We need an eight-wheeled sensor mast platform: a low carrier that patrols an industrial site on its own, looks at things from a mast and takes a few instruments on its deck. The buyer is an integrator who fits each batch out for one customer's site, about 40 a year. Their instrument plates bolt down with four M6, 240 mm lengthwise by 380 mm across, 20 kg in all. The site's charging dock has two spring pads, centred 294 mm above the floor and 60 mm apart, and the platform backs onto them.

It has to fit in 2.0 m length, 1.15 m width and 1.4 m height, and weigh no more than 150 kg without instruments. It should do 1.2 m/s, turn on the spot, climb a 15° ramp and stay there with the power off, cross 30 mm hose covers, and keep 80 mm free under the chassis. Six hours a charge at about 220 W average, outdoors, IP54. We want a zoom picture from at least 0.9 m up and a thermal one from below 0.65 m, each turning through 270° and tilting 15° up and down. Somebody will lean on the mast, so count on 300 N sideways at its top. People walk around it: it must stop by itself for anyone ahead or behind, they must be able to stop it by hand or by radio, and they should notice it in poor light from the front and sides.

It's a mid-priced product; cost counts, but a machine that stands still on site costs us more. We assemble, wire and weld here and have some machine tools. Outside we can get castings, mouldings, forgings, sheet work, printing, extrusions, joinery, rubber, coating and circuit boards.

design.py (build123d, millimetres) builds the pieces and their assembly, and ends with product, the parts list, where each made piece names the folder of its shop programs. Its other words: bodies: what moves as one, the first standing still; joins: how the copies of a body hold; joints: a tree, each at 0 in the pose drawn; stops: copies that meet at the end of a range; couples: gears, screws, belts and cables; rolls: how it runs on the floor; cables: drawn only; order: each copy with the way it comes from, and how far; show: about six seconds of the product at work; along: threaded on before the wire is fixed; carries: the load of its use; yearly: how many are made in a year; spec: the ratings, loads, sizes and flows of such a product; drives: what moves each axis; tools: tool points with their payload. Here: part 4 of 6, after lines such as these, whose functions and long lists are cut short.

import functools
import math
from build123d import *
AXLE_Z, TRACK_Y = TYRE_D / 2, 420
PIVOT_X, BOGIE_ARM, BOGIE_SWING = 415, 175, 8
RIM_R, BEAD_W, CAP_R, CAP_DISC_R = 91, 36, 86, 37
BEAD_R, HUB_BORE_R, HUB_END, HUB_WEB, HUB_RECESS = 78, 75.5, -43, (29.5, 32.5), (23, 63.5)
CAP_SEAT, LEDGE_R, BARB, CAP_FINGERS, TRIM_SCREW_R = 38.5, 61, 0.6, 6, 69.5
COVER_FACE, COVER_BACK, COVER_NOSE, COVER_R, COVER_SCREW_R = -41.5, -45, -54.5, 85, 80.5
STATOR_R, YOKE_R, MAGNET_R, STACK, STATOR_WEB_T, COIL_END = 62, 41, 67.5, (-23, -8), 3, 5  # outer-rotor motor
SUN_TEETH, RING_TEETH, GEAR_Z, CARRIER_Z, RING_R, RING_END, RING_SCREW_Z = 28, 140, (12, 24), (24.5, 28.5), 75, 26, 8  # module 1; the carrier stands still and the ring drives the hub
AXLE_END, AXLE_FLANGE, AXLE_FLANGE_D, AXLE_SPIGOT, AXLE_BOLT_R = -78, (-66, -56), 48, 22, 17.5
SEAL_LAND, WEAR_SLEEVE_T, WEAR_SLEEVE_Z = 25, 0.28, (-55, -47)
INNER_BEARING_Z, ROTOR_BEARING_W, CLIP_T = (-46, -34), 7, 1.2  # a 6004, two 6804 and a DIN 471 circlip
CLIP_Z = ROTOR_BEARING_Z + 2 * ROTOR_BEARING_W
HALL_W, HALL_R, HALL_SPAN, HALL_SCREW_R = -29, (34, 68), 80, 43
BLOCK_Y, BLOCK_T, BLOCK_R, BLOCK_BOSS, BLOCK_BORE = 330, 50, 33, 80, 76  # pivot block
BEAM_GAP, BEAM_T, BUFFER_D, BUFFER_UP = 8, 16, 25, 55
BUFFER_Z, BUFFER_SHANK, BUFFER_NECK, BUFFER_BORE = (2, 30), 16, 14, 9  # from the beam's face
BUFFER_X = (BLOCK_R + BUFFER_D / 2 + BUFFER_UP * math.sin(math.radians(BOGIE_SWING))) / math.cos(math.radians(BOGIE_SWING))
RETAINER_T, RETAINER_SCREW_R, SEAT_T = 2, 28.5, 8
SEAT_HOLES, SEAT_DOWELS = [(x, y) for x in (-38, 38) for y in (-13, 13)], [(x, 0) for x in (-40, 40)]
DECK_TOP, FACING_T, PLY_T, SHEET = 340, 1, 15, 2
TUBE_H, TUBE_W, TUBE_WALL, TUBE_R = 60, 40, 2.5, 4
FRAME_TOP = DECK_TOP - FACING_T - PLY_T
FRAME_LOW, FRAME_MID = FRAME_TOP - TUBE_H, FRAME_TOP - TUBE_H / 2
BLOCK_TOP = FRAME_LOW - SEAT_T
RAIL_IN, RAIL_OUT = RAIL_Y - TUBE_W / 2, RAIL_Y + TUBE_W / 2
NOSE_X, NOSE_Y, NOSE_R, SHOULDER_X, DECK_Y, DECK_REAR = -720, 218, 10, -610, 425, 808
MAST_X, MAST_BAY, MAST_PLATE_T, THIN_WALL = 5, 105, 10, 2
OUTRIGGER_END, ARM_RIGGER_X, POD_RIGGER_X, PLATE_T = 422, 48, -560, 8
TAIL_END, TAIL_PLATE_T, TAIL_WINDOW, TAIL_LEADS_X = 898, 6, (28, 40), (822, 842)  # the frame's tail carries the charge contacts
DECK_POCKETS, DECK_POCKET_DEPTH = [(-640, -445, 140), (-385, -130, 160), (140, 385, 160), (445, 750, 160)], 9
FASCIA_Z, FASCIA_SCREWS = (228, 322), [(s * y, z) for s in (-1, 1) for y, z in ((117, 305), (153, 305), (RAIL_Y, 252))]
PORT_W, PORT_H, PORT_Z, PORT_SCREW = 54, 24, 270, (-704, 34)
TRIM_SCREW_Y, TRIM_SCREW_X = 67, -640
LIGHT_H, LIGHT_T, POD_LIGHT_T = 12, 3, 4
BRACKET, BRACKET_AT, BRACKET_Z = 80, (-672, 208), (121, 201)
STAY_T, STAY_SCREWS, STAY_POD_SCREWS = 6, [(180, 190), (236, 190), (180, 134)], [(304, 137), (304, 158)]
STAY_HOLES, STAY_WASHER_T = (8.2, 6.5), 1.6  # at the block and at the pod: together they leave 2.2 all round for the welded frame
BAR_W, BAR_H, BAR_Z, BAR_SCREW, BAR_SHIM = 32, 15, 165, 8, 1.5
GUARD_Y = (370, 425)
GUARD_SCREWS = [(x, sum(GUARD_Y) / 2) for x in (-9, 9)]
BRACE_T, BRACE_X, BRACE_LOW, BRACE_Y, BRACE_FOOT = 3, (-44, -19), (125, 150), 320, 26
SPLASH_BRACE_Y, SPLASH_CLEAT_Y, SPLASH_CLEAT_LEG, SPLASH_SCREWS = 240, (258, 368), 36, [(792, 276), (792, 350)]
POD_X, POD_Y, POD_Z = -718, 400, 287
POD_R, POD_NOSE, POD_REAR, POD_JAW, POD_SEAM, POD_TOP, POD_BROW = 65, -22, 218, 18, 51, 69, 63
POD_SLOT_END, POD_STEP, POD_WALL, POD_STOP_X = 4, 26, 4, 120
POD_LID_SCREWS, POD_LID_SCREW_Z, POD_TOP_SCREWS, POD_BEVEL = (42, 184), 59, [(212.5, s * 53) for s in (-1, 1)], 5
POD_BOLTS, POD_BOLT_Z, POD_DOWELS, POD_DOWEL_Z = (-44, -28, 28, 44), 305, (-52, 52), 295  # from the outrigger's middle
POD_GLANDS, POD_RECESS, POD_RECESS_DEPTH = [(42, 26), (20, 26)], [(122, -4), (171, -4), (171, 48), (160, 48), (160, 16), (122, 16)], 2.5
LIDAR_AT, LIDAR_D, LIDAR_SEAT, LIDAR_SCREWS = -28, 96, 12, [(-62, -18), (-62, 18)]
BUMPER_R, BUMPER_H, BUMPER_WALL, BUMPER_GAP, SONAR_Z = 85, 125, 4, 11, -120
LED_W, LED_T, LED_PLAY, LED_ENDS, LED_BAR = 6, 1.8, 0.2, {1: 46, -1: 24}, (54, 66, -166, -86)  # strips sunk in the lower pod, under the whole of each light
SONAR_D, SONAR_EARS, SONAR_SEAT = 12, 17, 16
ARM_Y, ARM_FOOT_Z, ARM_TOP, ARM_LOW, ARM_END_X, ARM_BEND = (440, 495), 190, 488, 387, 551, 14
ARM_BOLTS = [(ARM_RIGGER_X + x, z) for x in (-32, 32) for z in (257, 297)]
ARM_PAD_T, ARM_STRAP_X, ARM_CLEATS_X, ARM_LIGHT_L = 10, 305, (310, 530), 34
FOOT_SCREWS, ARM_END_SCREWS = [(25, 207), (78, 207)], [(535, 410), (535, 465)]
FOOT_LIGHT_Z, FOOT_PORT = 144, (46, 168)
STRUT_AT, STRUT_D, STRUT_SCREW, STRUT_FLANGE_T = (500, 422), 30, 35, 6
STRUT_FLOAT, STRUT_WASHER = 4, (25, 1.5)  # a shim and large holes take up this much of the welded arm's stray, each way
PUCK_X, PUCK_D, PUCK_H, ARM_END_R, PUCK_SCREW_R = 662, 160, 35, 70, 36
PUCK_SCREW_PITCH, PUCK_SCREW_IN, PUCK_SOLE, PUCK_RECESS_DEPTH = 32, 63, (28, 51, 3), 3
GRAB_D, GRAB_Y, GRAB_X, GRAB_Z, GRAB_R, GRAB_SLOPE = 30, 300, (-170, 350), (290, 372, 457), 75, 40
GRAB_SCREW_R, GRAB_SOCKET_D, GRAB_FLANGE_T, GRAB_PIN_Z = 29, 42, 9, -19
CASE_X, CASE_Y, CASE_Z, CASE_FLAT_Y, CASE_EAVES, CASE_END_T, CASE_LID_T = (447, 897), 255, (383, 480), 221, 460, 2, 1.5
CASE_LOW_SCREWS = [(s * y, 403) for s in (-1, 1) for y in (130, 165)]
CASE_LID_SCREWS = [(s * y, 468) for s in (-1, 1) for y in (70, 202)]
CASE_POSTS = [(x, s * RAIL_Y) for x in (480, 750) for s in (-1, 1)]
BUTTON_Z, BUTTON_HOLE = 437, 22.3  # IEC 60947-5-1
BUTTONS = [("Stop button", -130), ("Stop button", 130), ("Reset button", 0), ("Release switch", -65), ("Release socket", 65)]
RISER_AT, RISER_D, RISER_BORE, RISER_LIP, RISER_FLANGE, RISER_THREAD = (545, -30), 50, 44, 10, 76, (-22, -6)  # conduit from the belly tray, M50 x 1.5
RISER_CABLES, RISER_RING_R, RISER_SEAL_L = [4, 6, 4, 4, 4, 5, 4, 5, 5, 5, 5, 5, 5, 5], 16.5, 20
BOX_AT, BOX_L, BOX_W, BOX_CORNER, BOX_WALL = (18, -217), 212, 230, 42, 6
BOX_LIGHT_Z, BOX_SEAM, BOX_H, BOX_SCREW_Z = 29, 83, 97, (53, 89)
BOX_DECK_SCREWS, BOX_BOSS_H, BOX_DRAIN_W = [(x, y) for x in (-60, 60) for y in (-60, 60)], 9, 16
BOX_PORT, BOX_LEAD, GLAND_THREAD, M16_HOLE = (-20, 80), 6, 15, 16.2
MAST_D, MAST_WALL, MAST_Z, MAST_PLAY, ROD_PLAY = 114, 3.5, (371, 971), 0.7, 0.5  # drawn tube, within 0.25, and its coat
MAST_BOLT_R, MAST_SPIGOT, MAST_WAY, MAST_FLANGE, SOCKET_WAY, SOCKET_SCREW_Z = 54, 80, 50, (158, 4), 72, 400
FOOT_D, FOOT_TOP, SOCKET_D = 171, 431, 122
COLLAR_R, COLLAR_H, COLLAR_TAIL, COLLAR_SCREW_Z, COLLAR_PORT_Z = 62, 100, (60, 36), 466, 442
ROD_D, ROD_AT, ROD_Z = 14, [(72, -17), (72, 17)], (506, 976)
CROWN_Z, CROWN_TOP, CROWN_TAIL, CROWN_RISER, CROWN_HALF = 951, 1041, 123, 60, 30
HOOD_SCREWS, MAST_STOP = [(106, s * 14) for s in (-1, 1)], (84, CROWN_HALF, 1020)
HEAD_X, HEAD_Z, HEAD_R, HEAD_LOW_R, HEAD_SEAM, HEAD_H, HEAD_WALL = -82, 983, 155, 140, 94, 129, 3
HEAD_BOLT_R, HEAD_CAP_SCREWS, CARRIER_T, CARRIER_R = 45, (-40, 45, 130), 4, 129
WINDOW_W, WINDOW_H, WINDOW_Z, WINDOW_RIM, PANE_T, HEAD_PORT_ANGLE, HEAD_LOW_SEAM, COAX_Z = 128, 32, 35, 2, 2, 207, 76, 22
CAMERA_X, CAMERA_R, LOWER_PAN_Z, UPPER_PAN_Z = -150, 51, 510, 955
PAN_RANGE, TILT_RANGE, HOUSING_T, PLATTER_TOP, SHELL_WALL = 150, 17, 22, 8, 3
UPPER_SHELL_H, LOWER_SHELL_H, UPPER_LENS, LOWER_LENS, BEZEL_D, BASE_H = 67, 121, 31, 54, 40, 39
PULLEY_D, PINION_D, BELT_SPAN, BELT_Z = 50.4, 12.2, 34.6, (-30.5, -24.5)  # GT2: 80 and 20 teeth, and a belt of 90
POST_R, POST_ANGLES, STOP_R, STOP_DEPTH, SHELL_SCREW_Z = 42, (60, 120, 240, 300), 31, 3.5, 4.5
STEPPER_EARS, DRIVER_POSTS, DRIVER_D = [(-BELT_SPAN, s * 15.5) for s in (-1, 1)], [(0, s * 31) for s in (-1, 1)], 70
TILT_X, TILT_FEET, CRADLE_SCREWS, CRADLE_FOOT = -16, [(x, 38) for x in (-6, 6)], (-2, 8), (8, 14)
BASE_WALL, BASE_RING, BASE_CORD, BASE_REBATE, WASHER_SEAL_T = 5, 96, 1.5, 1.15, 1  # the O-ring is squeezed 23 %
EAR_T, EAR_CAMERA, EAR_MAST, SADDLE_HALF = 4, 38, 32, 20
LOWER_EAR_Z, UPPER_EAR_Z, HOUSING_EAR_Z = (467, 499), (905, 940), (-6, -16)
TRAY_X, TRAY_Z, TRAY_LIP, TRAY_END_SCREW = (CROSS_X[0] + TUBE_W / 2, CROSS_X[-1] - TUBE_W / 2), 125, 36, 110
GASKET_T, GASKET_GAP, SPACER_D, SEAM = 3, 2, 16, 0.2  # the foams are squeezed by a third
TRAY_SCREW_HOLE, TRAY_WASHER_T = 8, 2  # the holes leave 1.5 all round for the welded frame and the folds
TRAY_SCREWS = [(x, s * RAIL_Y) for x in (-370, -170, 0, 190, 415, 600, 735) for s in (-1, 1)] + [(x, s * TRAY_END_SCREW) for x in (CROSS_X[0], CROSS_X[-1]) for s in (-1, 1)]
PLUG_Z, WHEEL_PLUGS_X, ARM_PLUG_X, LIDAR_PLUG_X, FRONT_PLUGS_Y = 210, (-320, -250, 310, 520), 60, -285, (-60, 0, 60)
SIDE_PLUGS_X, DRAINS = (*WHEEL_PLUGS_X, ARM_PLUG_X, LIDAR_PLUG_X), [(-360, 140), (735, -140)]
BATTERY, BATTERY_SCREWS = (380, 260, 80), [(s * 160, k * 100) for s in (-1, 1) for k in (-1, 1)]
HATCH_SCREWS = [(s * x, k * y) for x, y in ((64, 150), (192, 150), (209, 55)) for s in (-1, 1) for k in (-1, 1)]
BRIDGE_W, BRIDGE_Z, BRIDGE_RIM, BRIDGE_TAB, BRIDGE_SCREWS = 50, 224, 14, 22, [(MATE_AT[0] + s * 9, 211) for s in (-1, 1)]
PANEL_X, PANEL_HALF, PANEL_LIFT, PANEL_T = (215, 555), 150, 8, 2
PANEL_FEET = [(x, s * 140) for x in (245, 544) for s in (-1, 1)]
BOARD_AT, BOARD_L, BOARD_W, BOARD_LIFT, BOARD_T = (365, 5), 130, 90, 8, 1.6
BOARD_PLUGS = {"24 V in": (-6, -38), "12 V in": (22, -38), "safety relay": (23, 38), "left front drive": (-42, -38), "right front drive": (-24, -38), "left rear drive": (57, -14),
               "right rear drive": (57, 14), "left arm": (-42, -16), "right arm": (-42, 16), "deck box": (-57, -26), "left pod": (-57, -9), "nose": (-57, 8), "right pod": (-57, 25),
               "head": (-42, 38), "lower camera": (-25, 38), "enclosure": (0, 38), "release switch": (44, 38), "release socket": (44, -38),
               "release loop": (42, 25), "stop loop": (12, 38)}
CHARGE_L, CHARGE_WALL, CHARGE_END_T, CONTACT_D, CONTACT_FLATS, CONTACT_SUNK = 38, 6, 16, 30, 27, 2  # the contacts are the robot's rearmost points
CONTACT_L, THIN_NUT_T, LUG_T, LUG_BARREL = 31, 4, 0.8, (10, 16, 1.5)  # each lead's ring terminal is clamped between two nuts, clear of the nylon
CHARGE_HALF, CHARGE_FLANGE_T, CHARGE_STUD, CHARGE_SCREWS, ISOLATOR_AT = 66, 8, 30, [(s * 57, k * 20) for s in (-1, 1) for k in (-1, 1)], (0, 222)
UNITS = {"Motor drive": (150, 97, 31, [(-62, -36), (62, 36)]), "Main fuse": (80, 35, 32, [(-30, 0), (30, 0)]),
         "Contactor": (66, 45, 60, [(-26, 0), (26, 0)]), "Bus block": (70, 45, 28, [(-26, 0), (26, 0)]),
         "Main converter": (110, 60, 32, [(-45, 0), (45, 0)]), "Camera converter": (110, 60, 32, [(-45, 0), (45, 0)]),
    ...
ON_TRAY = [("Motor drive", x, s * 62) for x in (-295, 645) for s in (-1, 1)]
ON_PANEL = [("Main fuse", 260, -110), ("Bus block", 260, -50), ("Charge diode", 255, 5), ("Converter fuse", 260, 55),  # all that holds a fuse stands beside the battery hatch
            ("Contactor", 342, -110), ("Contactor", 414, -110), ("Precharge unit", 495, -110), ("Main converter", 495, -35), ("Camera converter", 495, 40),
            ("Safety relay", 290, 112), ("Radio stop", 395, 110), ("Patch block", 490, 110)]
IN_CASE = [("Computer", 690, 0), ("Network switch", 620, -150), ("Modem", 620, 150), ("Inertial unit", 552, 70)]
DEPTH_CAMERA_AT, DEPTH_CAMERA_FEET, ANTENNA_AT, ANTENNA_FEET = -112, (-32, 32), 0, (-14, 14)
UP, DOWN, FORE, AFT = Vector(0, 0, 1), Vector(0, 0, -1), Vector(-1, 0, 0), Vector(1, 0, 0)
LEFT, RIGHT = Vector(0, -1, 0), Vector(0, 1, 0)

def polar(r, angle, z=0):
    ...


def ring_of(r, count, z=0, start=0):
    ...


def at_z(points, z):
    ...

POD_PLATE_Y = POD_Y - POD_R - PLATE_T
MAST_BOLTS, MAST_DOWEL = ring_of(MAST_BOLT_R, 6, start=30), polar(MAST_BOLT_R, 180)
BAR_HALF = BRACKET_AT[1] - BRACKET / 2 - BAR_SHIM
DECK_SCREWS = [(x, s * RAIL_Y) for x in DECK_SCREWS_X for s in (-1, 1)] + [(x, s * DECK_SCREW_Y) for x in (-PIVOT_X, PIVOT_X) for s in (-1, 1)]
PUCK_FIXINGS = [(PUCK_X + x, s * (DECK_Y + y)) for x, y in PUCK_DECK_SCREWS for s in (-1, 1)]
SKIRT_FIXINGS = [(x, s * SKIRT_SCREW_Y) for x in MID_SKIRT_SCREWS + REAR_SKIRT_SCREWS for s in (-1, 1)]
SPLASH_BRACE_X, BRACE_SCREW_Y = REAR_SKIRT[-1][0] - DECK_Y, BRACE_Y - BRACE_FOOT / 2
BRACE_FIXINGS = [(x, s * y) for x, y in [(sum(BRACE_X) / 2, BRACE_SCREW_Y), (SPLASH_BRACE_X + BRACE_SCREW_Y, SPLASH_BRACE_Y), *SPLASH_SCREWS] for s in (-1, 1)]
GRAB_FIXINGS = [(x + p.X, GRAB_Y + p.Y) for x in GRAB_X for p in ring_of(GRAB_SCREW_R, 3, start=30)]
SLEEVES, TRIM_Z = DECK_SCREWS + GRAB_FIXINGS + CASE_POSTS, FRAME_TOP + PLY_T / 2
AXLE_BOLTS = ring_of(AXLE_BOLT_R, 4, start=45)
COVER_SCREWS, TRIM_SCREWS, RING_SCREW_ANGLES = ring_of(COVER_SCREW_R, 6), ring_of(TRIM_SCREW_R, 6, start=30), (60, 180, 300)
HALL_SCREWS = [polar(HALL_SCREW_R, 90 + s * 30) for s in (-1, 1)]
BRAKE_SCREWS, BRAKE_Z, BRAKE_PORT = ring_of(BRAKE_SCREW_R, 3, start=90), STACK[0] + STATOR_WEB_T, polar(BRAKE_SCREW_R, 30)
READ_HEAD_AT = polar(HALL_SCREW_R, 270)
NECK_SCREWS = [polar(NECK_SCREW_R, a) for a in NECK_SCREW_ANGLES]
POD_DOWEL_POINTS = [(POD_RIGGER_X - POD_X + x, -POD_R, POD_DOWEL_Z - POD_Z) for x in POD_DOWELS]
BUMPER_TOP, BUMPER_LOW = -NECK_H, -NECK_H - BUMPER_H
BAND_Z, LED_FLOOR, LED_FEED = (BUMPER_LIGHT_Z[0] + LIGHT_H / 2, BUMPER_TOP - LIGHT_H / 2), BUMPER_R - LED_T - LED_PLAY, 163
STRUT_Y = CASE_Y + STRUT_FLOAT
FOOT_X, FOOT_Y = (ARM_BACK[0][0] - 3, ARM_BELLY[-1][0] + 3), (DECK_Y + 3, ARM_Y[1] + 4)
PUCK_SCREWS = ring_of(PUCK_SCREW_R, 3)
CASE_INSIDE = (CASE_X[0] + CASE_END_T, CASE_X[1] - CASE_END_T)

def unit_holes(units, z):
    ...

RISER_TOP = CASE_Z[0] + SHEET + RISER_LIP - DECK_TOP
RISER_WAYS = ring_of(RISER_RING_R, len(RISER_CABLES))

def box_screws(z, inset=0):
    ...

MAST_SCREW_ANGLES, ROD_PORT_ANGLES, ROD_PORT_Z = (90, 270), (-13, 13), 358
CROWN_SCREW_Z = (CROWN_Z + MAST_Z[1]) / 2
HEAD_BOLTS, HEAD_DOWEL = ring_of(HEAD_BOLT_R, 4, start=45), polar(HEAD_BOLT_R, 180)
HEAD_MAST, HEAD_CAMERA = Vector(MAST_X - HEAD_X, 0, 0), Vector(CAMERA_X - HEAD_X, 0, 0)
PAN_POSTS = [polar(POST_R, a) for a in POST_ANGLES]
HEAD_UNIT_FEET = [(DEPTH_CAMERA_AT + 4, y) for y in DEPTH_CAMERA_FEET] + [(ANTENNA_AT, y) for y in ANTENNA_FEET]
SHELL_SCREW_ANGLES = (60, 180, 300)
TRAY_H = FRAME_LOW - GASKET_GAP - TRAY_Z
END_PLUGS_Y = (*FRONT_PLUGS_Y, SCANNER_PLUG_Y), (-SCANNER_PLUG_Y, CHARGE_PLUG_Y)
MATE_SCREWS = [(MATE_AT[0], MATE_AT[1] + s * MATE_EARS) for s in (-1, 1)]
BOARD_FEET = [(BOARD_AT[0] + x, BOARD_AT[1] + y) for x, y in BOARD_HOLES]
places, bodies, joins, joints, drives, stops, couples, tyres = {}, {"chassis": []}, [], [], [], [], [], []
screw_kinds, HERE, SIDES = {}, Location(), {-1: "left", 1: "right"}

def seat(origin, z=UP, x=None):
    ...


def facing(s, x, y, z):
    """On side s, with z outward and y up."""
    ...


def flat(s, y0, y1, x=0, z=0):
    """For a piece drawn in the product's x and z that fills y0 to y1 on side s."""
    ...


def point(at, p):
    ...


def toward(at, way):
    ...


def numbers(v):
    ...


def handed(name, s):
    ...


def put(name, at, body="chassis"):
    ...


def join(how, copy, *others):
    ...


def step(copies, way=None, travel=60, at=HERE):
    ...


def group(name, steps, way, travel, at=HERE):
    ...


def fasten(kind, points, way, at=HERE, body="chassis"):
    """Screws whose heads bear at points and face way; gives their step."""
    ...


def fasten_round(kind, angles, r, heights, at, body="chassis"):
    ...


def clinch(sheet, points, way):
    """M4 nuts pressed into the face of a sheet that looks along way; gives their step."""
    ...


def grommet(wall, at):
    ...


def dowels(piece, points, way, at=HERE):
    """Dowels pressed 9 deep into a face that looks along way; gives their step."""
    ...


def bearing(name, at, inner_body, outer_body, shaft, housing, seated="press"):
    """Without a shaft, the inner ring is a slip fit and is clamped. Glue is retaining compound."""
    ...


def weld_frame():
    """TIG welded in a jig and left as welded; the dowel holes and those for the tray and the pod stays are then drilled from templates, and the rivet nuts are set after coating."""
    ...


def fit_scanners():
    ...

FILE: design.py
def build_wheel(name, bogie, at):
    """Everything slides onto the axle from outboard. The tails of windings, Hall board, encoder and brake are the cores of the wheel's lead, made off on the stator at the bench.
    The lead's bare end goes in by the axle's slot and is drawn through the bore as the stator slides on; its seal and plug go on last."""
    rotor = f"{name} rotor"
    turning, spinning, still = (lambda piece, place=HERE, body=body: put(piece, at * place, body) for body in (name, rotor, bogie))
    axle, key, stator, clip = still("Axle"), still("Stator key"), still("Stator"), still("Circlip", Pos(0, 0, CLIP_Z))
    hub, cover, tyre, ring, cap, ring_gear = map(turning, ("Wheel hub", "Side cover", "Tyre", "Trim ring", "Hub cap", "Ring gear"))
    bell, magnets, sun = map(spinning, ("Rotor bell", "Magnet ring", "Sun gear"))
    seal, code_ring, lead_seal = turning("Wheel seal", Pos(0, 0, COVER_NOSE + 0.5)), turning("Encoder ring", Pos(0, 0, INNER_BEARING_Z[1] - 3)), still("Lead seal", Pos(0, 0, AXLE_END))
    wear_sleeve = still("Wear sleeve", Pos(0, 0, WEAR_SLEEVE_Z[0]))
    join("press", axle, key, lead_seal, wear_sleeve)
    join("snap", clip, axle)
    join("glue", magnets, bell)
    join("press", tyre, hub)
    join("press", seal, cover)
    join("glue", code_ring, cover)
    join("snap", cap, ring)
    lid = [step(cover), step(seal, DOWN, 20, at), step(bearing("Inner wheel bearing", at * Pos(0, 0, INNER_BEARING_Z[0]), bogie, name, None, cover), UP, 30, at), step(code_ring, UP, 20, at)]
    fixed = [step(stator), step([still("Brake magnet"), spinning("Brake disc")], UP, 30, at), fasten("ISO7380 M4x10", [p + UP * STACK[0] for p in BRAKE_SCREWS], DOWN, at, bogie),
             step([still("Hall board", seat((0, 0, HALL_W), DOWN, FORE)), still("Encoder head")], DOWN, 30, at),
             fasten("ISO7380 M3x8", [p + UP * (HALL_W - BOARD_T) for p in HALL_SCREWS] + [READ_HEAD_AT + UP * (STACK[0] - 3)], DOWN, at, bogie)]
    fast = [step(bell), step(magnets, DOWN, 30, at),
            *(step(bearing("Rotor bearing", at * Pos(0, 0, CLIP_Z - k * ROTOR_BEARING_W), bogie, rotor, None, bell), UP, 40, at) for k in (2, 1))]
    shell = [step(hub), step(turning("Bearing shim", Pos(0, 0, BEAD_W + 9)), DOWN, 95, at),  # picked for 0.05 of end play
             step(bearing("Outer wheel bearing", at * Pos(0, 0, BEAD_W), bogie, name, None, hub), DOWN, 95, at)]
    joints.extend({"name": body, "type": "hinge", "on": bogie, "moves": body, "at": numbers(at.position), "axis": [0, -1, 0]} for body in (name, rotor))
    couples.append({"follows": rotor, "drive": name, "ratio": -RING_TEETH / SUN_TEETH, "between": [sun, ring_gear], "unit": True})
    drives.append({"joint": name, "by": [stator, magnets], "rated": 20, "peak": 40, "speed": 550, "brake": True})
    tyres.append([name, tyre])
    return [step(axle), step(wear_sleeve, UP, 105, at), *group(f"{name} cover", lid, UP, 105, at), step(key, RIGHT, 20, at), *group(f"{name} stator", fixed, UP, 90, at), *group(rotor, fast, UP, 80, at), step(clip, UP, 45, at),
            step([sun, still("Planet carrier"), ring_gear], UP, 50, at), *group(f"{name} hub", shell, UP, 100, at),  # flange sealant on the cover's spigot
            *fasten_round("ISO10642 M4x8", RING_SCREW_ANGLES, BEAD_R, [RING_SCREW_Z], at, name), fasten("ISO7380 M4x8", [p + UP * COVER_BACK for p in COVER_SCREWS], DOWN, at, name),
            step(tyre, UP, 105, at), step(ring, UP, 30, at), fasten("ISO7380 M4x8", [p + UP * CAP_SEAT for p in TRIM_SCREWS], UP, at, name), step(cap, UP, 25, at), step(lead_seal, DOWN, 20, at)]


def build_bogie(s, x):
    """Gives the steps for its bearing block, and those for the beam with its wheels."""
    name, at = f"{SIDES[s]} {'front' if x < 0 else 'rear'} bogie", facing(s, x, BLOCK_Y, AXLE_Z)
    swinging = lambda piece, place=HERE: put(piece, at * place, name)
    block, pin, beam = put("Pivot block", at), swinging("Pivot pin"), swinging("Bogie beam", Pos(0, 0, BEAM_GAP))
    top = Pos(x, s * (BLOCK_Y - BLOCK_T / 2), BLOCK_TOP)
    housing = [step(block), step(bearing("Pivot bearing", at * Pos(0, 0, -BLOCK_BORE), name, "chassis", None, block), UP, 90, at),
               step([put("Outer spacer", at * Pos(0, 0, 12 - BLOCK_BORE)), swinging("Inner spacer", Pos(0, 0, 12 - BLOCK_BORE))], UP, 80, at),
               step(bearing("Pivot bearing", at * Pos(0, 0, -12), name, "chassis", None, block), UP, 30, at), step(put("Bearing retainer", at), UP, 20, at),
               fasten("ISO7380 M4x10", ring_of(RETAINER_SCREW_R, 3, RETAINER_T, 90), UP, at), dowels(block, at_z(SEAT_DOWELS, 0), UP, top)]
    studs, buffers = ([swinging(piece, seat((k * BUFFER_X, BUFFER_UP, BEAM_GAP - z), DOWN)) for k in (-1, 1)] for piece, z in (("Buffer pin", 0), ("Buffer sleeve", BUFFER_Z[0])))
    for stud, buffer in zip(studs, buffers):
        join("press", stud, beam, buffer)  # the sleeve is stretched into its groove
    steps = [step(beam), step(studs, DOWN, 30, at), step(buffers, DOWN, 40, at), step(pin, UP, 160, at), step(swinging("Pivot collar"), DOWN, 130, at)]
    for wheel_x in (x - BOGIE_ARM, x + BOGIE_ARM):
        number = 1 + 2 * (x > 0) + (wheel_x > x)
        wheel, hub = f"{SIDES[s]} wheel {number}", facing(s, wheel_x, TRACK_Y, AXLE_Z)
        steps += [*group(wheel, build_wheel(wheel, name, hub), UP, 60, at), fasten("ISO4762 M6x25", [p + UP * (AXLE_FLANGE[0] - BEAM_T) for p in AXLE_BOLTS], DOWN, hub, name)]
    joints.insert(0, {"name": name, "type": "hinge", "on": "chassis", "moves": name, "at": numbers(at.position), "axis": numbers(RIGHT * s), "range": [-BOGIE_SWING, BOGIE_SWING], "holds_by": "load"})  # the ground sets it
    stops.extend({"joint": name, "at": k * BOGIE_SWING, "between": [buffer, block]} for k, buffer in zip((-1, 1), buffers))
    guard = seat((x, s * sum(GUARD_Y) / 2, FRAME_LOW), UP, AFT)
    return ([*group(f"{name} block", housing, DOWN, 60), fasten("ISO4762 M8x20", at_z(SEAT_HOLES, SEAT_T), UP, top)],
            [*group(name, steps, UP, 200, at), step(swinging("Pivot collar", Pos(0, 0, -BLOCK_BORE - BEAM_GAP)), DOWN, 40, at),
             step(swinging("Pivot locknut", seat((0, 0, -BLOCK_BORE - BEAM_GAP), DOWN)), DOWN, 32, at),
             step(put("Wheel guard", guard), RIGHT * s, 100), fasten("ISO4762 M5x20", [(k, 0, -8) for k, y in GUARD_SCREWS], DOWN, guard)])


def fit_deck():
    deck, skin = put("Deck", Pos(0, 0, FRAME_TOP)), put("Deck facing", Pos(0, 0, FRAME_TOP + PLY_T))
    join("glue", skin, deck)
    sockets = [Pos(x, GRAB_Y, FRAME_TOP) for x in GRAB_X]
    sleeves = [put("Deck sleeve", Pos(x, y, DECK_TOP)) for x, y in SLEEVES]
    join("glue", deck, *sleeves)  # bedded in sealant
    bench = [step(deck), step(skin, UP), step(sleeves, UP, 30), step([put("Grab socket", at) for at in sockets], DOWN), fasten("ISO10642 M6x25", at_z(GRAB_FIXINGS, DECK_TOP), UP)]
    for s in SIDES:
        mid = [put("Skirt brace", seat((sum(BRACE_X) / 2, 0, 0), UP, AFT * s))]
        rear = [put("Skirt brace", seat((SPLASH_BRACE_X, s * SPLASH_BRACE_Y, 0), UP, LEFT)), put("Splash cleat", Pos(0, s * sum(SPLASH_CLEAT_Y) / 2, 0))]
        for name, braces in (("Mid skirt", mid), ("Rear skirt", rear)):
            panel = put(handed(name, s), seat((0, s * DECK_Y, 0), LEFT, AFT))
            join("weld", panel, *braces)
            bench += group(f"{SIDES[s]} {name.lower()}", [step(panel), step(braces, LEFT * s, 160)], DOWN, 60)
    bench.append({**fasten("TAPPING 4.2x13", at_z(SKIRT_FIXINGS, FRAME_TOP - SHEET) + at_z(BRACE_FIXINGS, FRAME_TOP - BRACE_T), DOWN), "travel": 240})
    steps = [*group("deck", bench, UP, 240), fasten("ISO10642 M6x30", at_z(DECK_SCREWS, DECK_TOP), UP),  # bedded in sealant round the belly tray's bay
             step(put("Grab rail", Pos(0, GRAB_Y, 0)), UP, 70), fasten("ISO4762 M5x45", [point(at, (0, GRAB_SOCKET_D / 2, GRAB_PIN_Z)) for at in sockets], RIGHT)]
    fascia, light, lamp = put("Fascia", HERE), put("Nose light", HERE), put("Nose lamp", seat((NOSE_X, 0, FASCIA_Z[0] + LIGHT_H / 2), AFT, RIGHT))
    tape = put("Light tape", HERE)
    join("glue", fascia, tape, lamp)
    join("glue", tape, light)
    steps += [step(put("Service socket", HERE), DOWN), fasten("ISO4762 M5x40", [(PORT_SCREW[0], s * PORT_SCREW[1], PORT_Z - 15) for s in SIDES], DOWN),
              *group("fascia", [step(fascia), step(tape, FORE), step(light, FORE), step(lamp, AFT)], FORE, 130), fasten("ISO7380 M5x12", [(NOSE_X - SHEET, y, z) for y, z in FASCIA_SCREWS], FORE),
              step(put("Nose trim", HERE), FORE, 130), fasten("TAPPING 3.5x16", [(NOSE_X - SHEET, s * TRIM_SCREW_Y, TRIM_Z) for s in SIDES], FORE)]
    steps += [fasten("TAPPING 3.5x16", [(TRIM_SCREW_X, s * (NOSE_Y + SHEET), TRIM_Z)], RIGHT * s) for s in SIDES]
    ends = {s: [Vector(BRACKET_AT[0] + k * BAR_SCREW, s * BAR_HALF, BAR_Z) for k in (-1, 1)] for s in SIDES}
    steps += [step(put("Crossbar", seat((BRACKET_AT[0], 0, BAR_Z), UP, RIGHT)), DOWN), step([put("Crossbar shim", seat(p, RIGHT * s)) for s in SIDES for p in ends[s]], DOWN)]  # picked to fill the gap
    return steps + [fasten("ISO4762 M6x16", [p + RIGHT * s * (BAR_SHIM + TUBE_WALL) for p in ends[s]], RIGHT * s) for s in SIDES]


def fit_box():
    at = Pos(*BOX_AT, DECK_TOP)
    base, lamp = put("Box base", at), put("Lamp", at * Pos(0, -70, 3))
    port = at * Pos(*BOX_PORT, 0)
    join("glue", lamp, base)
    inside = [step(base), step([put("Air sensor", at * Pos(0, 0, 8)), lamp], UP, 100), fasten("ISO7380 M4x10", unit_holes([("Air sensor", 0, 0)], 4), DOWN, at)]
    steps = [step(put("Deck gland", port), UP, 30), step(put("Connector nut", port * seat((0, 0, FRAME_TOP + DECK_POCKET_DEPTH - DECK_TOP), DOWN)), DOWN, 30),
             *group("deck box", inside, UP, 40), fasten("TAPPING 4.2x19", at_z(BOX_DECK_SCREWS, BOX_BOSS_H), UP, at),
             step(put("Box light", at * Pos(0, 0, BOX_LIGHT_Z)), UP, 80), step(put("Box wall", at), UP, 80), step(put("Box lid", at), UP, 30)]
    for (way, low), (_, high) in zip(*(box_screws(z, 3) for z in BOX_SCREW_Z)):
        steps.append(fasten("TAPPING 2.9x9.5", low + high, way, at))
    return steps


def fit_arm(s):
    y0, y1 = ARM_Y
    out, strut_x, strut_z = RIGHT * s, *STRUT_AT
    inner, outer = put("Inner cheek", flat(s, y0, y0 + SHEET)), put("Outer cheek", flat(s, y1 - SHEET, y1))
    back, belly = (put(name, flat(s, y0 + SHEET, y1 - SHEET)) for name in ("Arm back", "Arm belly"))
    pad, strap = put("Arm pad", flat(s, y0 - ARM_PAD_T, y0)), put("Arm strap", facing(s, ARM_STRAP_X, y1, 0))
    cleats = [put("Arm cleat", flat(s, y0 + SHEET, y0 + SHEET + PLATE_T, x, ARM_TOP)) for x in ARM_CLEATS_X]
    heel = put("Arm cleat", flat(s, y1 - SHEET - PLATE_T, y1 - SHEET, ARM_STRAP_X, ARM_LOW) * Rot(0, 0, 180))
    strut, end_flange = put("Arm strut", facing(s, strut_x, STRUT_Y + STRUT_FLANGE_T, strut_z)), put("Strut flange", facing(s, strut_x, STRUT_Y, strut_z))
    join("weld", inner, back, belly, pad, strut)
    join("weld", outer, back, belly, strap)
    join("weld", back, *cleats)
    join("weld", belly, heel)
    join("weld", strut, end_flange)
    foot, light, lamp = put(handed("Arm foot", s), HERE), put("Foot light", flat(s, FOOT_Y[1], FOOT_Y[1] + LIGHT_T)), put("Lamp", facing(s, FOOT_PORT[0], FOOT_Y[0] + 3, 140))
    join("glue", foot, light, lamp)
    at = Pos(PUCK_X, s * DECK_Y, ARM_LOW)
    end, puck = put(handed("Arm end", s), at), put("Puck", Pos(PUCK_X, s * DECK_Y, DECK_TOP))
    antenna, tail_lamp = put("Radio antenna", at * seat((0, 0, -3), DOWN)), put("Lamp", Pos(ARM_END_X + 6, s * sum(ARM_Y) / 2, ARM_LOW + SHEET + 3.3))
    join("glue", antenna, puck)
    join("glue", tail_lamp, end)
    cheek = [step(outer), clinch(outer, [(x, s * (y1 - SHEET), z) for x, z in FOOT_SCREWS], -out)]
    box = [step(inner), step([back, belly], out), *group(f"{SIDES[s]} outer cheek", cheek, out, 60), step([pad, strut], -out), step(end_flange, -out), step(strap, out), step(cleats, UP), step(heel, DOWN),
           *group(f"{SIDES[s]} arm foot", [step(foot), step(light, out), {"put": [lamp], "path": [numbers(out * 20), numbers(UP * 130)]}], DOWN, 70),
           fasten("ISO7380 M4x8", [(x, s * FOOT_Y[1], z) for x, z in FOOT_SCREWS], out)]
    tail = [step(end), step(tail_lamp, FORE, 70), step(puck, DOWN), fasten("TAPPING 3.5x13", [p + DOWN * 3 for p in PUCK_SCREWS], DOWN, at), step(antenna, DOWN),
            step(put("Arm light", Pos(ARM_END_X, s * sum(ARM_Y) / 2, (ARM_LOW + ARM_TOP) / 2)), FORE, 80)]
    fixings = []
    for p in (Vector(x, y, FRAME_TOP + PUCK_RECESS_DEPTH) for x, y in PUCK_FIXINGS if y * s > 0):
        fixings += [step(put("Strut washer", seat(p, DOWN)), DOWN, 20), fasten("TAPPING 4.2x25", [p + DOWN * STRUT_WASHER[1]], DOWN)]
    return [*group(f"{SIDES[s]} arm", box, out, 250), fasten("ISO4762 M8x20", [(x, s * OUTRIGGER_END, z) for x, z in ARM_BOLTS], -out),
            *group(f"{SIDES[s]} arm end", tail, AFT, 260), fasten("TAPPING 3.5x13", [(x, s * y0, z) for x, z in ARM_END_SCREWS], -out), *fixings]


def fit_pod(s):
    """Gives the steps for the upper housing, and those for the lower pod, which goes on after the wheels."""
    at, out = Pos(POD_X, s * POD_Y, POD_Z), RIGHT * s
    body = put(handed("Pod body", s), at)
    button = at * Pos(POD_STOP_X, 0, POD_TOP)
    lid = [step(put("Pod lid", at)), step(put("Stop button", button), UP), step(put("Button nut", button * Pos(0, 0, -9)), DOWN, 50)]
    upper = [step(body), dowels(body, [(x, s * y, z) for x, y, z in POD_DOWEL_POINTS], -out, at), step(put("Pod neck", at), DOWN), fasten("ISO4762 M5x16", [p + UP * 6 for p in NECK_SCREWS], UP, at),
             step(put("Lidar", at * Pos(LIDAR_AT, 0, LIDAR_SEAT)), UP), fasten("ISO7380 M3x16", at_z(LIDAR_SCREWS, 0), DOWN, at),
             step([put("Small gland", at * seat((POD_REAR, s * y, z), AFT)) for y, z in POD_GLANDS], AFT, 20), *group(f"{SIDES[s]} pod lid", lid, UP, 60),
             fasten("ISO4762 M3x20", at_z(POD_TOP_SCREWS, POD_TOP - 4), UP, at)]
    upper += [fasten("ISO7380 M4x12", [(x, k * POD_R, POD_LID_SCREW_Z) for x in POD_LID_SCREWS], RIGHT * k, at) for k in SIDES]
    shell, light = put(handed("Lower pod", s), at), put(handed("Pod light", s), at)
    strips, outer_leds, inner_leds = ([put(name, at * seat((0, 0, z), UP * s, AFT)) for z in BAND_Z] for name in ("Inner pod light", "Pod lamp", "Inner pod lamp"))
    outer_leds.append(put("Bar lamp", at * flat(s, LED_FLOOR, LED_FLOOR + LED_T)))
    face = at * seat((-BUMPER_R, 0, SONAR_Z), AFT, UP)
    join("glue", shell, light, *strips, *outer_leds, *inner_leds)  # each to the shell; the lights stand clear of the LEDs
    inside = [step(shell), step(put("Sonar", face), AFT, 170), fasten("TAPPING 3.5x13", [(k * SONAR_EARS, 0, SONAR_SEAT + 3) for k in (-1, 1)], UP, face),
              step(outer_leds, out), step(inner_leds, -out), step(light, out), step(strips, -out)]
    back = BRACKET_AT[0] - BRACKET / 2
    front = back - STAY_T
    stay = [step(put(handed("Pod stay", s), seat((front, 0, 0), AFT * s, out)), FORE, 120),
            step([put("Crossbar shim", seat((back, s * y, z), AFT)) for y, z in STAY_POD_SCREWS], -out, 40)]  # picked to fill the gap
    for washer, kind, points in zip(("Stay washer", "Lug washer"), ("ISO7380 M6x20", "TAPPING 4.2x19"), (STAY_SCREWS, STAY_POD_SCREWS)):
        stay += [step([put(washer, seat((front, s * y, z), FORE)) for y, z in points], FORE, 20), fasten(kind, [(front - STAY_WASHER_T, s * y, z) for y, z in points], FORE)]
    return ([*group(f"{SIDES[s]} upper pod", upper, out, 150), fasten("ISO4762 M6x20", [(POD_RIGGER_X + x, s * POD_PLATE_Y, POD_BOLT_Z) for x in POD_BOLTS], -out)],
            [*group(f"{SIDES[s]} lower pod", inside, FORE, 200), fasten("ISO4762 M5x12", [p + UP * (BUMPER_TOP - BUMPER_WALL) for p in NECK_SCREWS], DOWN, at), *stay])


def mount_units(units, top, under):
    return [step([put(name, Pos(x, y, top)) for name, x, y in units], UP, 150), fasten("ISO7380 M4x8", unit_holes(units, under), DOWN)]

def fit_enclosure():
    floor, (front, back) = CASE_Z[0] + SHEET, CASE_X
    buttons = [(name, seat((back, y, BUTTON_Z), AFT)) for name, y in BUTTONS]
    pan, lid, tabs = put("Enclosure tray", Pos(0, 0, CASE_Z[0])), put("Enclosure lid", seat((0, 0, CASE_Z[1]), DOWN, AFT)), list(zip(CASE_INSIDE, (AFT, FORE)))
    tray = [step(pan), *(clinch(pan, [Vector(x, y, z) + way * SHEET for y, z in CASE_LOW_SCREWS], way) for x, way in tabs), *mount_units(IN_CASE, floor, CASE_Z[0])]
    cover = [step(lid), *(clinch(lid, [Vector(x, y, z) + way * CASE_LID_T for y, z in CASE_LID_SCREWS], way) for x, way in tabs)]
    panel = [step(put("Enclosure back", seat((back - CASE_END_T, 0, 0), AFT, RIGHT))), step([put(name, at) for name, at in buttons], AFT),
             step([put("Button nut", at * Pos(0, 0, -CASE_END_T - 6)) for name, at in buttons], FORE, 50)]
    foot = Pos(*RISER_AT, DECK_TOP)
    riser, seal = put("Riser", foot), put("Riser seal", foot * Pos(0, 0, RISER_TOP - RISER_SEAL_L))
    join("press", seal, riser)
    steps = [step(put("Riser gasket", foot), UP, 20), step(riser, UP, 40), step(put("Riser nut", seat((*RISER_AT, FRAME_TOP + DECK_POCKET_DEPTH), DOWN)), DOWN, 30), step(seal, UP, 30),
             step([put("Enclosure post", Pos(x, y, DECK_TOP)) for x, y in CASE_POSTS], UP), *group("enclosure", tray, UP, 130), fasten("ISO4762 M6x80", at_z(CASE_POSTS, floor), UP)]
    for s in SIDES:
        seats = [Vector(STRUT_AT[0] + k * STRUT_SCREW, s * (CASE_Y - SHEET), STRUT_AT[1]) for k in (-1, 1)]
        steps += [step(put("Strut shim", facing(s, STRUT_AT[0], CASE_Y, STRUT_AT[1])), UP), step([put("Strut washer", seat(p, LEFT * s)) for p in seats], LEFT * s, 20),
                  fasten("ISO7380 M5x16", [p + LEFT * s * STRUT_WASHER[1] for p in seats], LEFT * s)]
        liner = put("Strut liner", facing(s, STRUT_AT[0], CASE_Y - SHEET, STRUT_AT[1]))
        join("glue", liner, pan)
        steps.append({"put": [liner], "path": [numbers(LEFT * s * 200), numbers(UP * 100)]})
    return steps + [step(put("Enclosure front", seat((front, 0, 0), AFT, RIGHT)), UP, 110), fasten("ISO7380 M4x8", [(front, y, z) for y, z in CASE_LOW_SCREWS], FORE),
                    *group("stop panel", panel, AFT, 60), fasten("ISO7380 M4x8", [(back, y, z) for y, z in CASE_LOW_SCREWS], AFT),
                    *group("enclosure lid", cover, UP, 40),
                    *(fasten("ISO7380 M4x8", [(x, y, z) for y, z in CASE_LID_SCREWS], way) for x, way in ((front, FORE), (back, AFT)))]


def build_camera(which, at, lens, imager, glass):
    pan, tilt, pinion_body = f"{which} pan", f"{which} tilt", f"{which} pan motor"
    eye = at * Pos(0, 0, lens)
    housing, spindle, shell = put("Pan housing", at), put("Pan spindle", at, pan), put(f"{which.title()} shell", at, pan)
    stop_pin, seal = put("Stop pin", at * Pos(STOP_R, 0, -6)), put("Pan seal", at * Pos(0, 0, -4.5))
    stepper, shaft, pinion = put("Pan stepper", at), put("Stepper shaft", at, pinion_body), put("Pan pinion", at, pinion_body)
    pulley, belt, code_ring = put("Pan pulley", at, pan), put("Pan belt", at), put("Pan encoder ring", at * Pos(0, 0, -40), pan)
    motor, output, cradle = put("Tilt motor", eye, pan), put("Tilt shaft", eye, tilt), put("Tilt cradle", eye, tilt)
    bezel, window = put("Lens bezel", eye * seat((7 - CAMERA_R, 0, 0), FORE), pan), put(glass, eye * seat((5 - CAMERA_R, 0, 0), FORE), pan)
    join("press", housing, stop_pin, seal)
    join("press", pinion, shaft)
    join("glue", code_ring, spindle)
    join("glue", cradle, output)
    join("glue", bezel, shell, window)
    floor = put("Tilt riser", at * Pos(0, 0, PLATTER_TOP), pan) if lens > UPPER_LENS else spindle
    riser = [step(floor, UP, 30, at)] if lens > UPPER_LENS else []
    stops.extend({"joint": tilt, "at": k * TILT_RANGE, "between": [cradle, floor]} for k in (-1, 1))
    imaging = [step(put(imager, eye, tilt)), step(cradle, RIGHT, 30, at), fasten("ISO7380 M3x8", [(x, 20, 0) for x in CRADLE_SCREWS], RIGHT, eye, tilt)]
    turret = [step(spindle), *riser, step([motor, output], UP, 30, at), fasten(f"ISO10642 M3x{12 + lens - UPPER_LENS}", at_z(TILT_FEET, 1), DOWN, at, pan), *group(f"{which} imager", imaging, LEFT, 40, at)]
    joints.extend([{"name": pan, "type": "hinge", "on": "chassis", "moves": pan, "at": numbers(at.position), "axis": [0, 0, 1], "range": [-PAN_RANGE, PAN_RANGE]},
                   {"name": pinion_body, "type": "hinge", "on": "chassis", "moves": pinion_body, "at": numbers(point(at, (-BELT_SPAN, 0, 0))), "axis": [0, 0, 1]},
                   {"name": tilt, "type": "hinge", "on": pan, "moves": tilt, "at": numbers(point(eye, (TILT_X, 0, 0))), "axis": [0, 1, 0], "range": [-TILT_RANGE, TILT_RANGE]}])
    couples.append({"follows": pinion_body, "drive": pan, "between": [pinion, pulley], "belt": belt})
    drives.extend([{"joint": pan, "by": [stepper, shaft], "rated": 0.5, "peak": 0.6, "speed": 60, "brake": False}, {"joint": tilt, "by": [motor, output], "rated": 0.2, "peak": 0.4, "speed": 30, "brake": False}])
    return [step(housing), *(step(bearing("Pan bearing", at * Pos(0, 0, z), pan, "chassis", spindle, housing, "glue"), UP, 30, at) for z in (-19, -12)), step([seal, stop_pin], UP, 20, at),
            step([stepper, shaft], DOWN, 30, at), fasten("ISO7380 M3x6", at_z(STEPPER_EARS, -HOUSING_T - 1), DOWN, at), *group(f"{which} turret", turret, UP, 60, at),
            step([pulley, pinion], DOWN, 30, at), fasten("ISO4026 M3x6", [(21, 0, -34)], AFT, at, pan), {"put": [belt], "in_place": "wound"}, step(code_ring, DOWN, 20, at),
            step(put("Camera driver", at), DOWN, 40, at), fasten("ISO4762 M3x30", at_z(DRIVER_POSTS, -43.6), DOWN, at),
            *group(f"{which} shell", [step(shell), step(bezel, FORE, 20, at), step(window, FORE, 20, at)], UP, 100, at), *fasten_round("ISO7380 M3x8", SHELL_SCREW_ANGLES, CAMERA_R, [SHELL_SCREW_Z], at, pan)]


MAST, HEAD, SADDLE = Pos(MAST_X, 0, 0), Pos(HEAD_X, 0, HEAD_Z), Pos(CAMERA_X, 0, 0)
LOWER_CAMERA, UPPER_CAMERA = seat((CAMERA_X, 0, LOWER_PAN_Z), UP, AFT), seat((CAMERA_X, 0, UPPER_PAN_Z), DOWN, AFT)


def fit_mast():
    crown, pin, bowl, window = put("Mast crown", MAST), put("Head dowel", MAST * Pos(HEAD_DOWEL + UP * (HEAD_Z - 9))), put("Head bowl", HEAD), put("Head window", HEAD)
    socket, tube, collar, hood, felt = put("Mast socket", MAST), put("Mast tube", MAST), put("Mast collar", MAST), put("Cable hood", MAST), put("Port felt", HEAD)
    join("press", pin, crown)
    join("glue", tube, socket)
    join("glue", bowl, window, felt)
    ears, mast_ears, carrier_top = (-EAR_CAMERA, EAR_CAMERA), (180 - EAR_MAST, 180 + EAR_MAST), HEAD_WALL + CARRIER_T
    base, heads = put("Camera base", LOWER_CAMERA), [p + DOWN * (HOUSING_T + BASE_H + WASHER_SEAL_T) for p in PAN_POSTS]
    cup = [step(base), grommet(base, LOWER_CAMERA * Pos(0, 0, -HOUSING_T - BASE_H - 3)), step(put("Base ring", LOWER_CAMERA * Pos(0, 0, -HOUSING_T - BASE_REBATE / 2)), UP, 20)]
    lower = [*build_camera("lower", LOWER_CAMERA, LOWER_LENS, "Thermal camera", "Thermal window"), *group("camera base", cup, DOWN, 60),
             step([put("Sealing washer", LOWER_CAMERA * Pos(p)) for p in heads], DOWN, 10), fasten("ISO4762 M4x45", heads, DOWN, LOWER_CAMERA), step(put("Lower saddle", SADDLE), AFT),
             *fasten_round("ISO7380 M4x10", ears, CAMERA_R + EAR_T, HOUSING_EAR_Z, LOWER_CAMERA)]
    sensors = [step(put("Head carrier", HEAD * Pos(0, 0, HEAD_WALL))),
               step([put("Depth camera", HEAD * Pos(DEPTH_CAMERA_AT, 0, carrier_top)), put("Satellite antenna", HEAD * Pos(ANTENNA_AT, 0, carrier_top))], UP),
               fasten("ISO10642 M3x10", at_z(HEAD_UNIT_FEET, HEAD_WALL), DOWN, HEAD)]
    head = [step(bowl), step(window, AFT, 40), *group("head sensors", sensors, UP, 130), step(felt, -polar(1, HEAD_PORT_ANGLE), 20),
            grommet(bowl, HEAD * seat((HEAD_LOW_R + 4, 0, COAX_Z), FORE)), *group("upper camera", build_camera("upper", UPPER_CAMERA, UPPER_LENS, "Zoom camera", "Lens window"), DOWN, 60),
            fasten("ISO4762 M4x20", [HEAD_CAMERA + p + UP * carrier_top for p in PAN_POSTS], UP, HEAD)]
    column = [step(socket), step(put("Mast gasket", MAST * Pos(0, 0, DECK_TOP)), DOWN, 30), dowels(socket, [MAST_DOWEL + UP * FRAME_TOP], DOWN, MAST), step(tube, UP, 80),
              *fasten_round("ISO7380 M4x8", MAST_SCREW_ANGLES, SOCKET_D / 2, [SOCKET_SCREW_Z], MAST),  # they clock the tube while its glue sets, and lock it
              *(grommet(socket, MAST * seat(polar(SOCKET_D / 2 + 2, a, ROD_PORT_Z), -polar(1, a))) for a in ROD_PORT_ANGLES)]
    button = MAST * seat(MAST_STOP, RIGHT)
    tail = [step(hood), step(put("Stop button", button), RIGHT), {"put": [put("Button nut", button * Pos(0, 0, -9))], "path": [numbers(LEFT * 39), numbers(DOWN * 60)]},
            grommet(hood, MAST * seat((CROWN_RISER - 2, 0, HEAD_Z + COAX_Z), AFT))]
    return [*group("mast", column, UP, 60), fasten("ISO4762 M6x20", [p + UP * (FRAME_TOP - MAST_PLATE_T) for p in MAST_BOLTS], DOWN, MAST),
            step(put("Mast foot", MAST), UP, 800), step(collar, UP, 700), grommet(collar, MAST * seat((-COLLAR_R - 1, 0, COLLAR_PORT_Z), AFT)),
            *fasten_round("ISO7380 M4x10", MAST_SCREW_ANGLES, COLLAR_R, [COLLAR_SCREW_Z], MAST), step([put("Mast rod", MAST * Pos(x, y, ROD_Z[0])) for x, y in ROD_AT], UP),
            *group("crown", [step(crown), *group("cable hood", tail, UP, 20), fasten("TAPPING 4.2x25", at_z(HOOD_SCREWS, MAST_Z[1]), DOWN, MAST)], UP, 60),
            *fasten_round("ISO7380 M4x10", MAST_SCREW_ANGLES, COLLAR_R, [CROWN_SCREW_Z], MAST), step(pin, UP, 20),
            *group("lower camera", lower, FORE, 80), *fasten_round("ISO7380 M4x8", mast_ears, COLLAR_R + EAR_T, LOWER_EAR_Z, MAST),
            *group("head", head, UP, 130), fasten("ISO4762 M6x16", [HEAD_MAST + p + UP * carrier_top for p in HEAD_BOLTS], UP, HEAD),
            step(put("Upper saddle", SADDLE), DOWN, 120), *fasten_round("ISO7380 M4x10", ears, CAMERA_R + EAR_T, HOUSING_EAR_Z, UPPER_CAMERA),
            *fasten_round("ISO7380 M4x8", mast_ears, MAST_D / 2 + EAR_T, UPPER_EAR_Z, MAST), step(put("Head cap", HEAD), UP, 40), *fasten_round("TAPPING 2.9x9.5", HEAD_CAP_SCREWS, HEAD_R, [HEAD_SEAM + 8], HEAD)]


TRAY_FLOOR = TRAY_Z + SHEET
PANEL_Z = TRAY_FLOOR + PANEL_LIFT
PANEL_TOP = PANEL_Z + PANEL_T
BOARD_Z = PANEL_TOP + BOARD_LIFT
HATCH_TOP = TRAY_Z - GASKET_GAP


def fit_tray():
    tray, panel, hatch = put("Belly tray", Pos(0, 0, TRAY_Z)), put("Power panel", Pos(0, 0, PANEL_Z)), put("Battery hatch", Pos(0, 0, HATCH_TOP - SHEET))
    feet, posts = [put("Panel standoff", seat((x, y, PANEL_TOP), DOWN)) for x, y in PANEL_FEET], [put("Board standoff", Pos(x, y, PANEL_Z)) for x, y in BOARD_FEET]
    nuts = [put("Clinch nut", Pos(x, y, TRAY_FLOOR)) for x, y in HATCH_SCREWS]
    gasket, hatch_gasket = put("Tray gasket", Pos(0, 0, TRAY_Z + TRAY_H)), put("Hatch gasket", Pos(0, 0, HATCH_TOP))
    join("press", panel, *feet, *posts)  # clinched
    join("press", tray, *nuts)  # clinched
    join("glue", gasket, tray)
    join("glue", hatch_gasket, hatch)
    plugs = []
    for way, points in [*((RIGHT * s, [(x, s * RAIL_IN, PLUG_Z) for x in SIDE_PLUGS_X]) for s in SIDES), *((way, [(x, y, PLUG_Z) for y in row]) for way, x, row in zip((FORE, AFT), TRAY_X, END_PLUGS_Y))]:
        plugs += [step([put("Lead connector", seat(p, way)) for p in points], way, 20), step([put("Connector nut", seat(Vector(p) - way * SHEET, -way)) for p in points], -way, 20)]
    switch, bridge = seat((TRAY_X[1], *ISOLATOR_AT), AFT, RIGHT), put("Plug bridge", Pos(0, 0, BRIDGE_Z))
    electrics = [step(panel), step(feet, UP, 20), step(posts, DOWN, 20), *mount_units(ON_PANEL, PANEL_TOP, PANEL_Z), step(put("Supply board", Pos(*BOARD_AT, BOARD_Z)), UP),
                 fasten("ISO7380 M3x6", at_z(BOARD_FEET, BOARD_Z + BOARD_T), UP)]
    mate = [step(bridge), *(clinch(bridge, [(x, s * (RAIL_IN - 2 * SHEET), z) for x, z in BRIDGE_SCREWS], LEFT * s) for s in SIDES),
            step(put("Battery plug", Pos(0, 0, BRIDGE_Z)), DOWN, 40), fasten("ISO7380 M4x8", at_z(MATE_SCREWS, BRIDGE_Z), UP)]
    steps = [step(tray), step(nuts, UP, 20), step([put("Drain plug", seat((x, y, TRAY_Z), DOWN)) for x, y in DRAINS], DOWN, 20), step([put("Connector nut", Pos(x, y, TRAY_FLOOR)) for x, y in DRAINS], UP, 20),
             step(put("Isolator", switch), AFT), step(put("Button nut", switch * Pos(0, 0, -SHEET - 6)), FORE, 30), *mount_units(ON_TRAY, TRAY_FLOOR, TRAY_Z),
             *group("power panel", electrics, UP, 150), fasten("ISO7380 M4x8", at_z(PANEL_FEET, TRAY_Z), DOWN), *plugs,
             *group("plug bridge", mate, UP, 100), *(fasten("ISO7380 M4x8", [(x, s * RAIL_IN, z) for x, z in BRIDGE_SCREWS], RIGHT * s) for s in SIDES),
             step(gasket, UP, 20), step([put("Gasket spacer", Pos(x, y, TRAY_Z + TRAY_H)) for x, y in TRAY_SCREWS], UP, 20)]
    pack = [step(hatch), step(hatch_gasket, UP, 20), step([put("Gasket spacer", Pos(x, y, HATCH_TOP)) for x, y in HATCH_SCREWS], UP, 20), step(put("Battery", Pos(0, 0, HATCH_TOP)), UP, 30),
            fasten("ISO7380 M6x12", at_z(BATTERY_SCREWS, HATCH_TOP - SHEET), DOWN)]
    heads = at_z(TRAY_SCREWS, TRAY_Z + TRAY_H - SHEET - TRAY_WASHER_T)
    return [*group("belly tray", steps, DOWN, 170), step([put("Tray washer", Pos(*p)) for p in heads], DOWN, 20), fasten("ISO7380 M5x16", heads, DOWN),
            *group("battery", pack, DOWN, BATTERY[2] + 5), fasten("ISO7380 M5x12", at_z(HATCH_SCREWS, HATCH_TOP - SHEET), DOWN)]


CHARGE = seat((TAIL_END + TAIL_PLATE_T, 0, FRAME_MID), AFT, RIGHT)
LUG_Z = CHARGE_L - CHARGE_END_T - THIN_NUT_T


def fit_charge_nose():
    """Block and contacts are bedded in sealant."""
    nose = [step(put("Charge block", CHARGE)), step([put("Charge contact", CHARGE * Pos(s * CHARGE_STUD, 0, CHARGE_L - CONTACT_SUNK)) for s in SIDES], AFT),
            *(step([put(name, CHARGE * seat((s * CHARGE_STUD, 0, z), DOWN, FORE * s)) for s in SIDES], FORE, CHARGE_L)
              for name, z in (("Contact thin nut", LUG_Z + THIN_NUT_T), ("Ring terminal", LUG_Z), ("Contact nut", LUG_Z - LUG_T)))]
    return [*group("charge nose", nose, AFT, 60), step([put("Tray washer", CHARGE * Pos(p)) for p in at_z(CHARGE_SCREWS, CHARGE_FLANGE_T)], AFT, 40),
            fasten("ISO7380 M5x16", at_z(CHARGE_SCREWS, CHARGE_FLANGE_T + TRAY_WASHER_T), UP, CHARGE)]


order = weld_frame()
bogie_steps, pod_steps = [build_bogie(s, x) for s in SIDES for x in (-PIVOT_X, PIVOT_X)], [fit_pod(s) for s in SIDES]
for stage in (*(block for block, beam in bogie_steps), fit_scanners(), fit_deck(), *(upper for upper, lower in pod_steps), fit_arm(-1), fit_arm(1), fit_enclosure(), fit_box(), fit_mast(),
              *(beam for block, beam in bogie_steps), *(lower for upper, lower in pod_steps), fit_charge_nose(), fit_tray()):
    order += stage


def copies(name, shape):
    return [at * shape for at in places[name]]


# 36 V, 2.16 kWh, 100 A: battery (own fuse; its socket is dead until the plug bridges the pilot, which mates last) > battery plug > main fuse > isolator > two contactors in series
#   > bus block > four dual drives (two-core 6 mm2 feeds, 25 A fuse each, set to draw 20 A at most) > eight geared hub motors (6.9 A rated, 14 A peak, on 1.5 mm2).
#   One hybrid lead each carries phases, Hall board, encoder head, winding thermistor and brake, and unplugs at the tray's wall. Minus returns through the bus block.
#   The precharge unit lies across the second contactor, fills the drives through 22 ohm, and only then lets that contactor close.
# Charge, 15 A: contacts > plug in the tray's end wall > fused diode, so that they are dead off the dock > battery plug > the battery's protection board.
# 24 V, 10 A: isolator > converter fuse > main converter > supply board > eight brakes (0.3 A each to lift, then held at 40 % duty by Q1, behind the safety relay; wired through
#   the drives' plugs), safety relay with both safety scanners, contactor coils, and up the riser the computer, which passes it on to switch and modem and feeds the inertial unit
#   with 5 V; on one fuse the navigation lidars, sonars and air sensor, and on another the lamps (16 W, switched by Q2).
# 12 V, 6 A: isolator > converter fuse > camera converter > supply board > up the mast, the two camera drivers (stepper, pan encoder, tilt motor with its encoder, camera).
#   Each tilt homes on its stop. The upper driver feeds the depth camera with 5 V.
# 3.3 V, 0.5 A: U1 > the supply board's controller and CAN transceiver. Hall boards and encoder heads take 5 V from their drive.
# Emergency stop, latched: five buttons (two channels; two at the rear, one on the mast, one on each front pod) and the radio stop > safety relay > contactor coils and brake supply.
#   The blue button resets it, whatever the scanners see, but only while the mirror contacts report both contactors open.
# Protective stop, self-resetting: the two safety scanners > the safety relay's second channel > the drives' safe torque off, and the brake supply. The contactors stay closed,
#   and the robot goes on 2 s after the field is clear. Each drive passes its encoders' signals to the relay, which picks the fields by direction and speed: 1 m beyond the
#   robot at 1.2 m/s (down a 15 degree ramp it brakes in 0.33), 0.2 m below 0.3 m/s, to which the computer slows it at the foot of ramps. It allows turns on the spot at 0.3 m/s only. When the computer asks for it over CAN, and the encoders show less
#   than 0.1 m/s astern, the rear field ends at the contacts, for docking. The lidars in the pods only navigate.
# Brake release, hold to run: 24 V from the converter, or with a flat battery from a pack at the socket on the rear panel > F6 > release loop (a contact of the radio stop, which
#   this rail feeds, and the third contact of each stop button, in series) > key switch > brakes. The key springs back and comes out only at off; turned, it also opens the stop loop.
#   Letting go of it, any stop button or the radio stop drops all eight brakes. While it is held the robot can be pushed, or pulled by its eyes.
# Data: CAN joins supply board, drives, safety relay, sonars, air sensor, camera drivers and computer. Lidars, rear scanner, service socket and the three cameras each have their own
#   Ethernet line to the patch block, and from there up the riser to the switch. The satellite coax runs down a mast rod and up the riser, and the LTE antennas reach the modem through the struts.
# Service: the battery comes down off its plug with the hatch and leaves the bay dead; the fuses stand beside the opening. Leads from the tray to mast, deck box and riser have
#   250 of slack, so that it can be lowered and unplugged; they are drawn taut
cables = []


def cable(d, finish, *way):
    """way: (point, direction) on the chassis, or (body, point, direction)."""
    cables.append({"d": d, "finish": f"{finish} rubber", "through": [[w[0] if len(w) > 2 else "chassis", numbers(w[-2]), numbers(Vector(w[-1]).normalized())] for w in way]})


def local(at, *way):
    return [(*w[:-2], point(at, w[-2]), toward(at, w[-1])) for w in way]


def socket(units, name, along=0, number=0):
    """A point on the row of sockets of a boxed unit."""
    _, x, y = [u for u in units if u[0] == name][number]
    floor = {id(ON_TRAY): TRAY_FLOOR, id(ON_PANEL): PANEL_TOP, id(IN_CASE): CASE_Z[0] + SHEET}[id(units)]
    return Vector(x + along, y, floor + UNITS[name][2])


def on_board(name):
    x, y = BOARD_PLUGS[name]
    return Vector(BOARD_AT[0] + x, BOARD_AT[1] + y, BOARD_Z + BOARD_T)


def arch(d, finish, a, b, high):
    """From one socket that looks up to another."""
    run = Vector(b.X - a.X, b.Y - a.Y, 0)
    lead = min(run.length / 2, 45)
    tops = [Vector(p.X, p.Y, high) + run.normalized() * k for p, k in ((a, lead), (b, -lead))]
    cable(d, finish, (a, UP), *((p, run) for p in tops[:1 + (run.length > 91)]), (b, DOWN))


def up_riser(finish, number, below, above):
    """Each cable has its own hole in the riser's seal."""
    at = Vector(*RISER_AT) + RISER_WAYS[number]
    cable(RISER_CABLES[number], finish, *below, (at + UP * 290, UP), (at + UP * 412, UP), *above)


def halfway(p, z):
    """Between a socket and the riser, at height z, heading for the riser."""
    run = Vector(RISER_AT[0] - p.X, RISER_AT[1] - p.Y, 0)
    return Vector(p.X, p.Y, z) + run / 2, run


def up_from(p, z=228):
    return [(p, UP), halfway(p, z)]


def down_to(p):
    middle, run = halfway(p, 464)
    return [(middle, -run), (p, DOWN)]


# Each wheel's lead hangs in a loop, at least 60 longer than the straight way to its plug with the bogie on either stop; the points count from the axle in x.
WHEEL_LOOPS = [[((0, 290, 160), UP), ((45, 255, 215), AFT), ((225, 236, PLUG_Z), AFT)],
               [((40, 290, 122), AFT), ((75, 265, 165), UP), ((35, 238, PLUG_Z), FORE)],
               [((-40, 290, 122), FORE), ((-75, 265, 165), UP), ((-35, 238, PLUG_Z), AFT), ((30, 236, PLUG_Z), AFT)],
               [((-40, 290, 118), FORE), ((-100, 296, 165), UP), ((-84, 268, 218), UP * 0.2 + LEFT + AFT * 0.4)]]
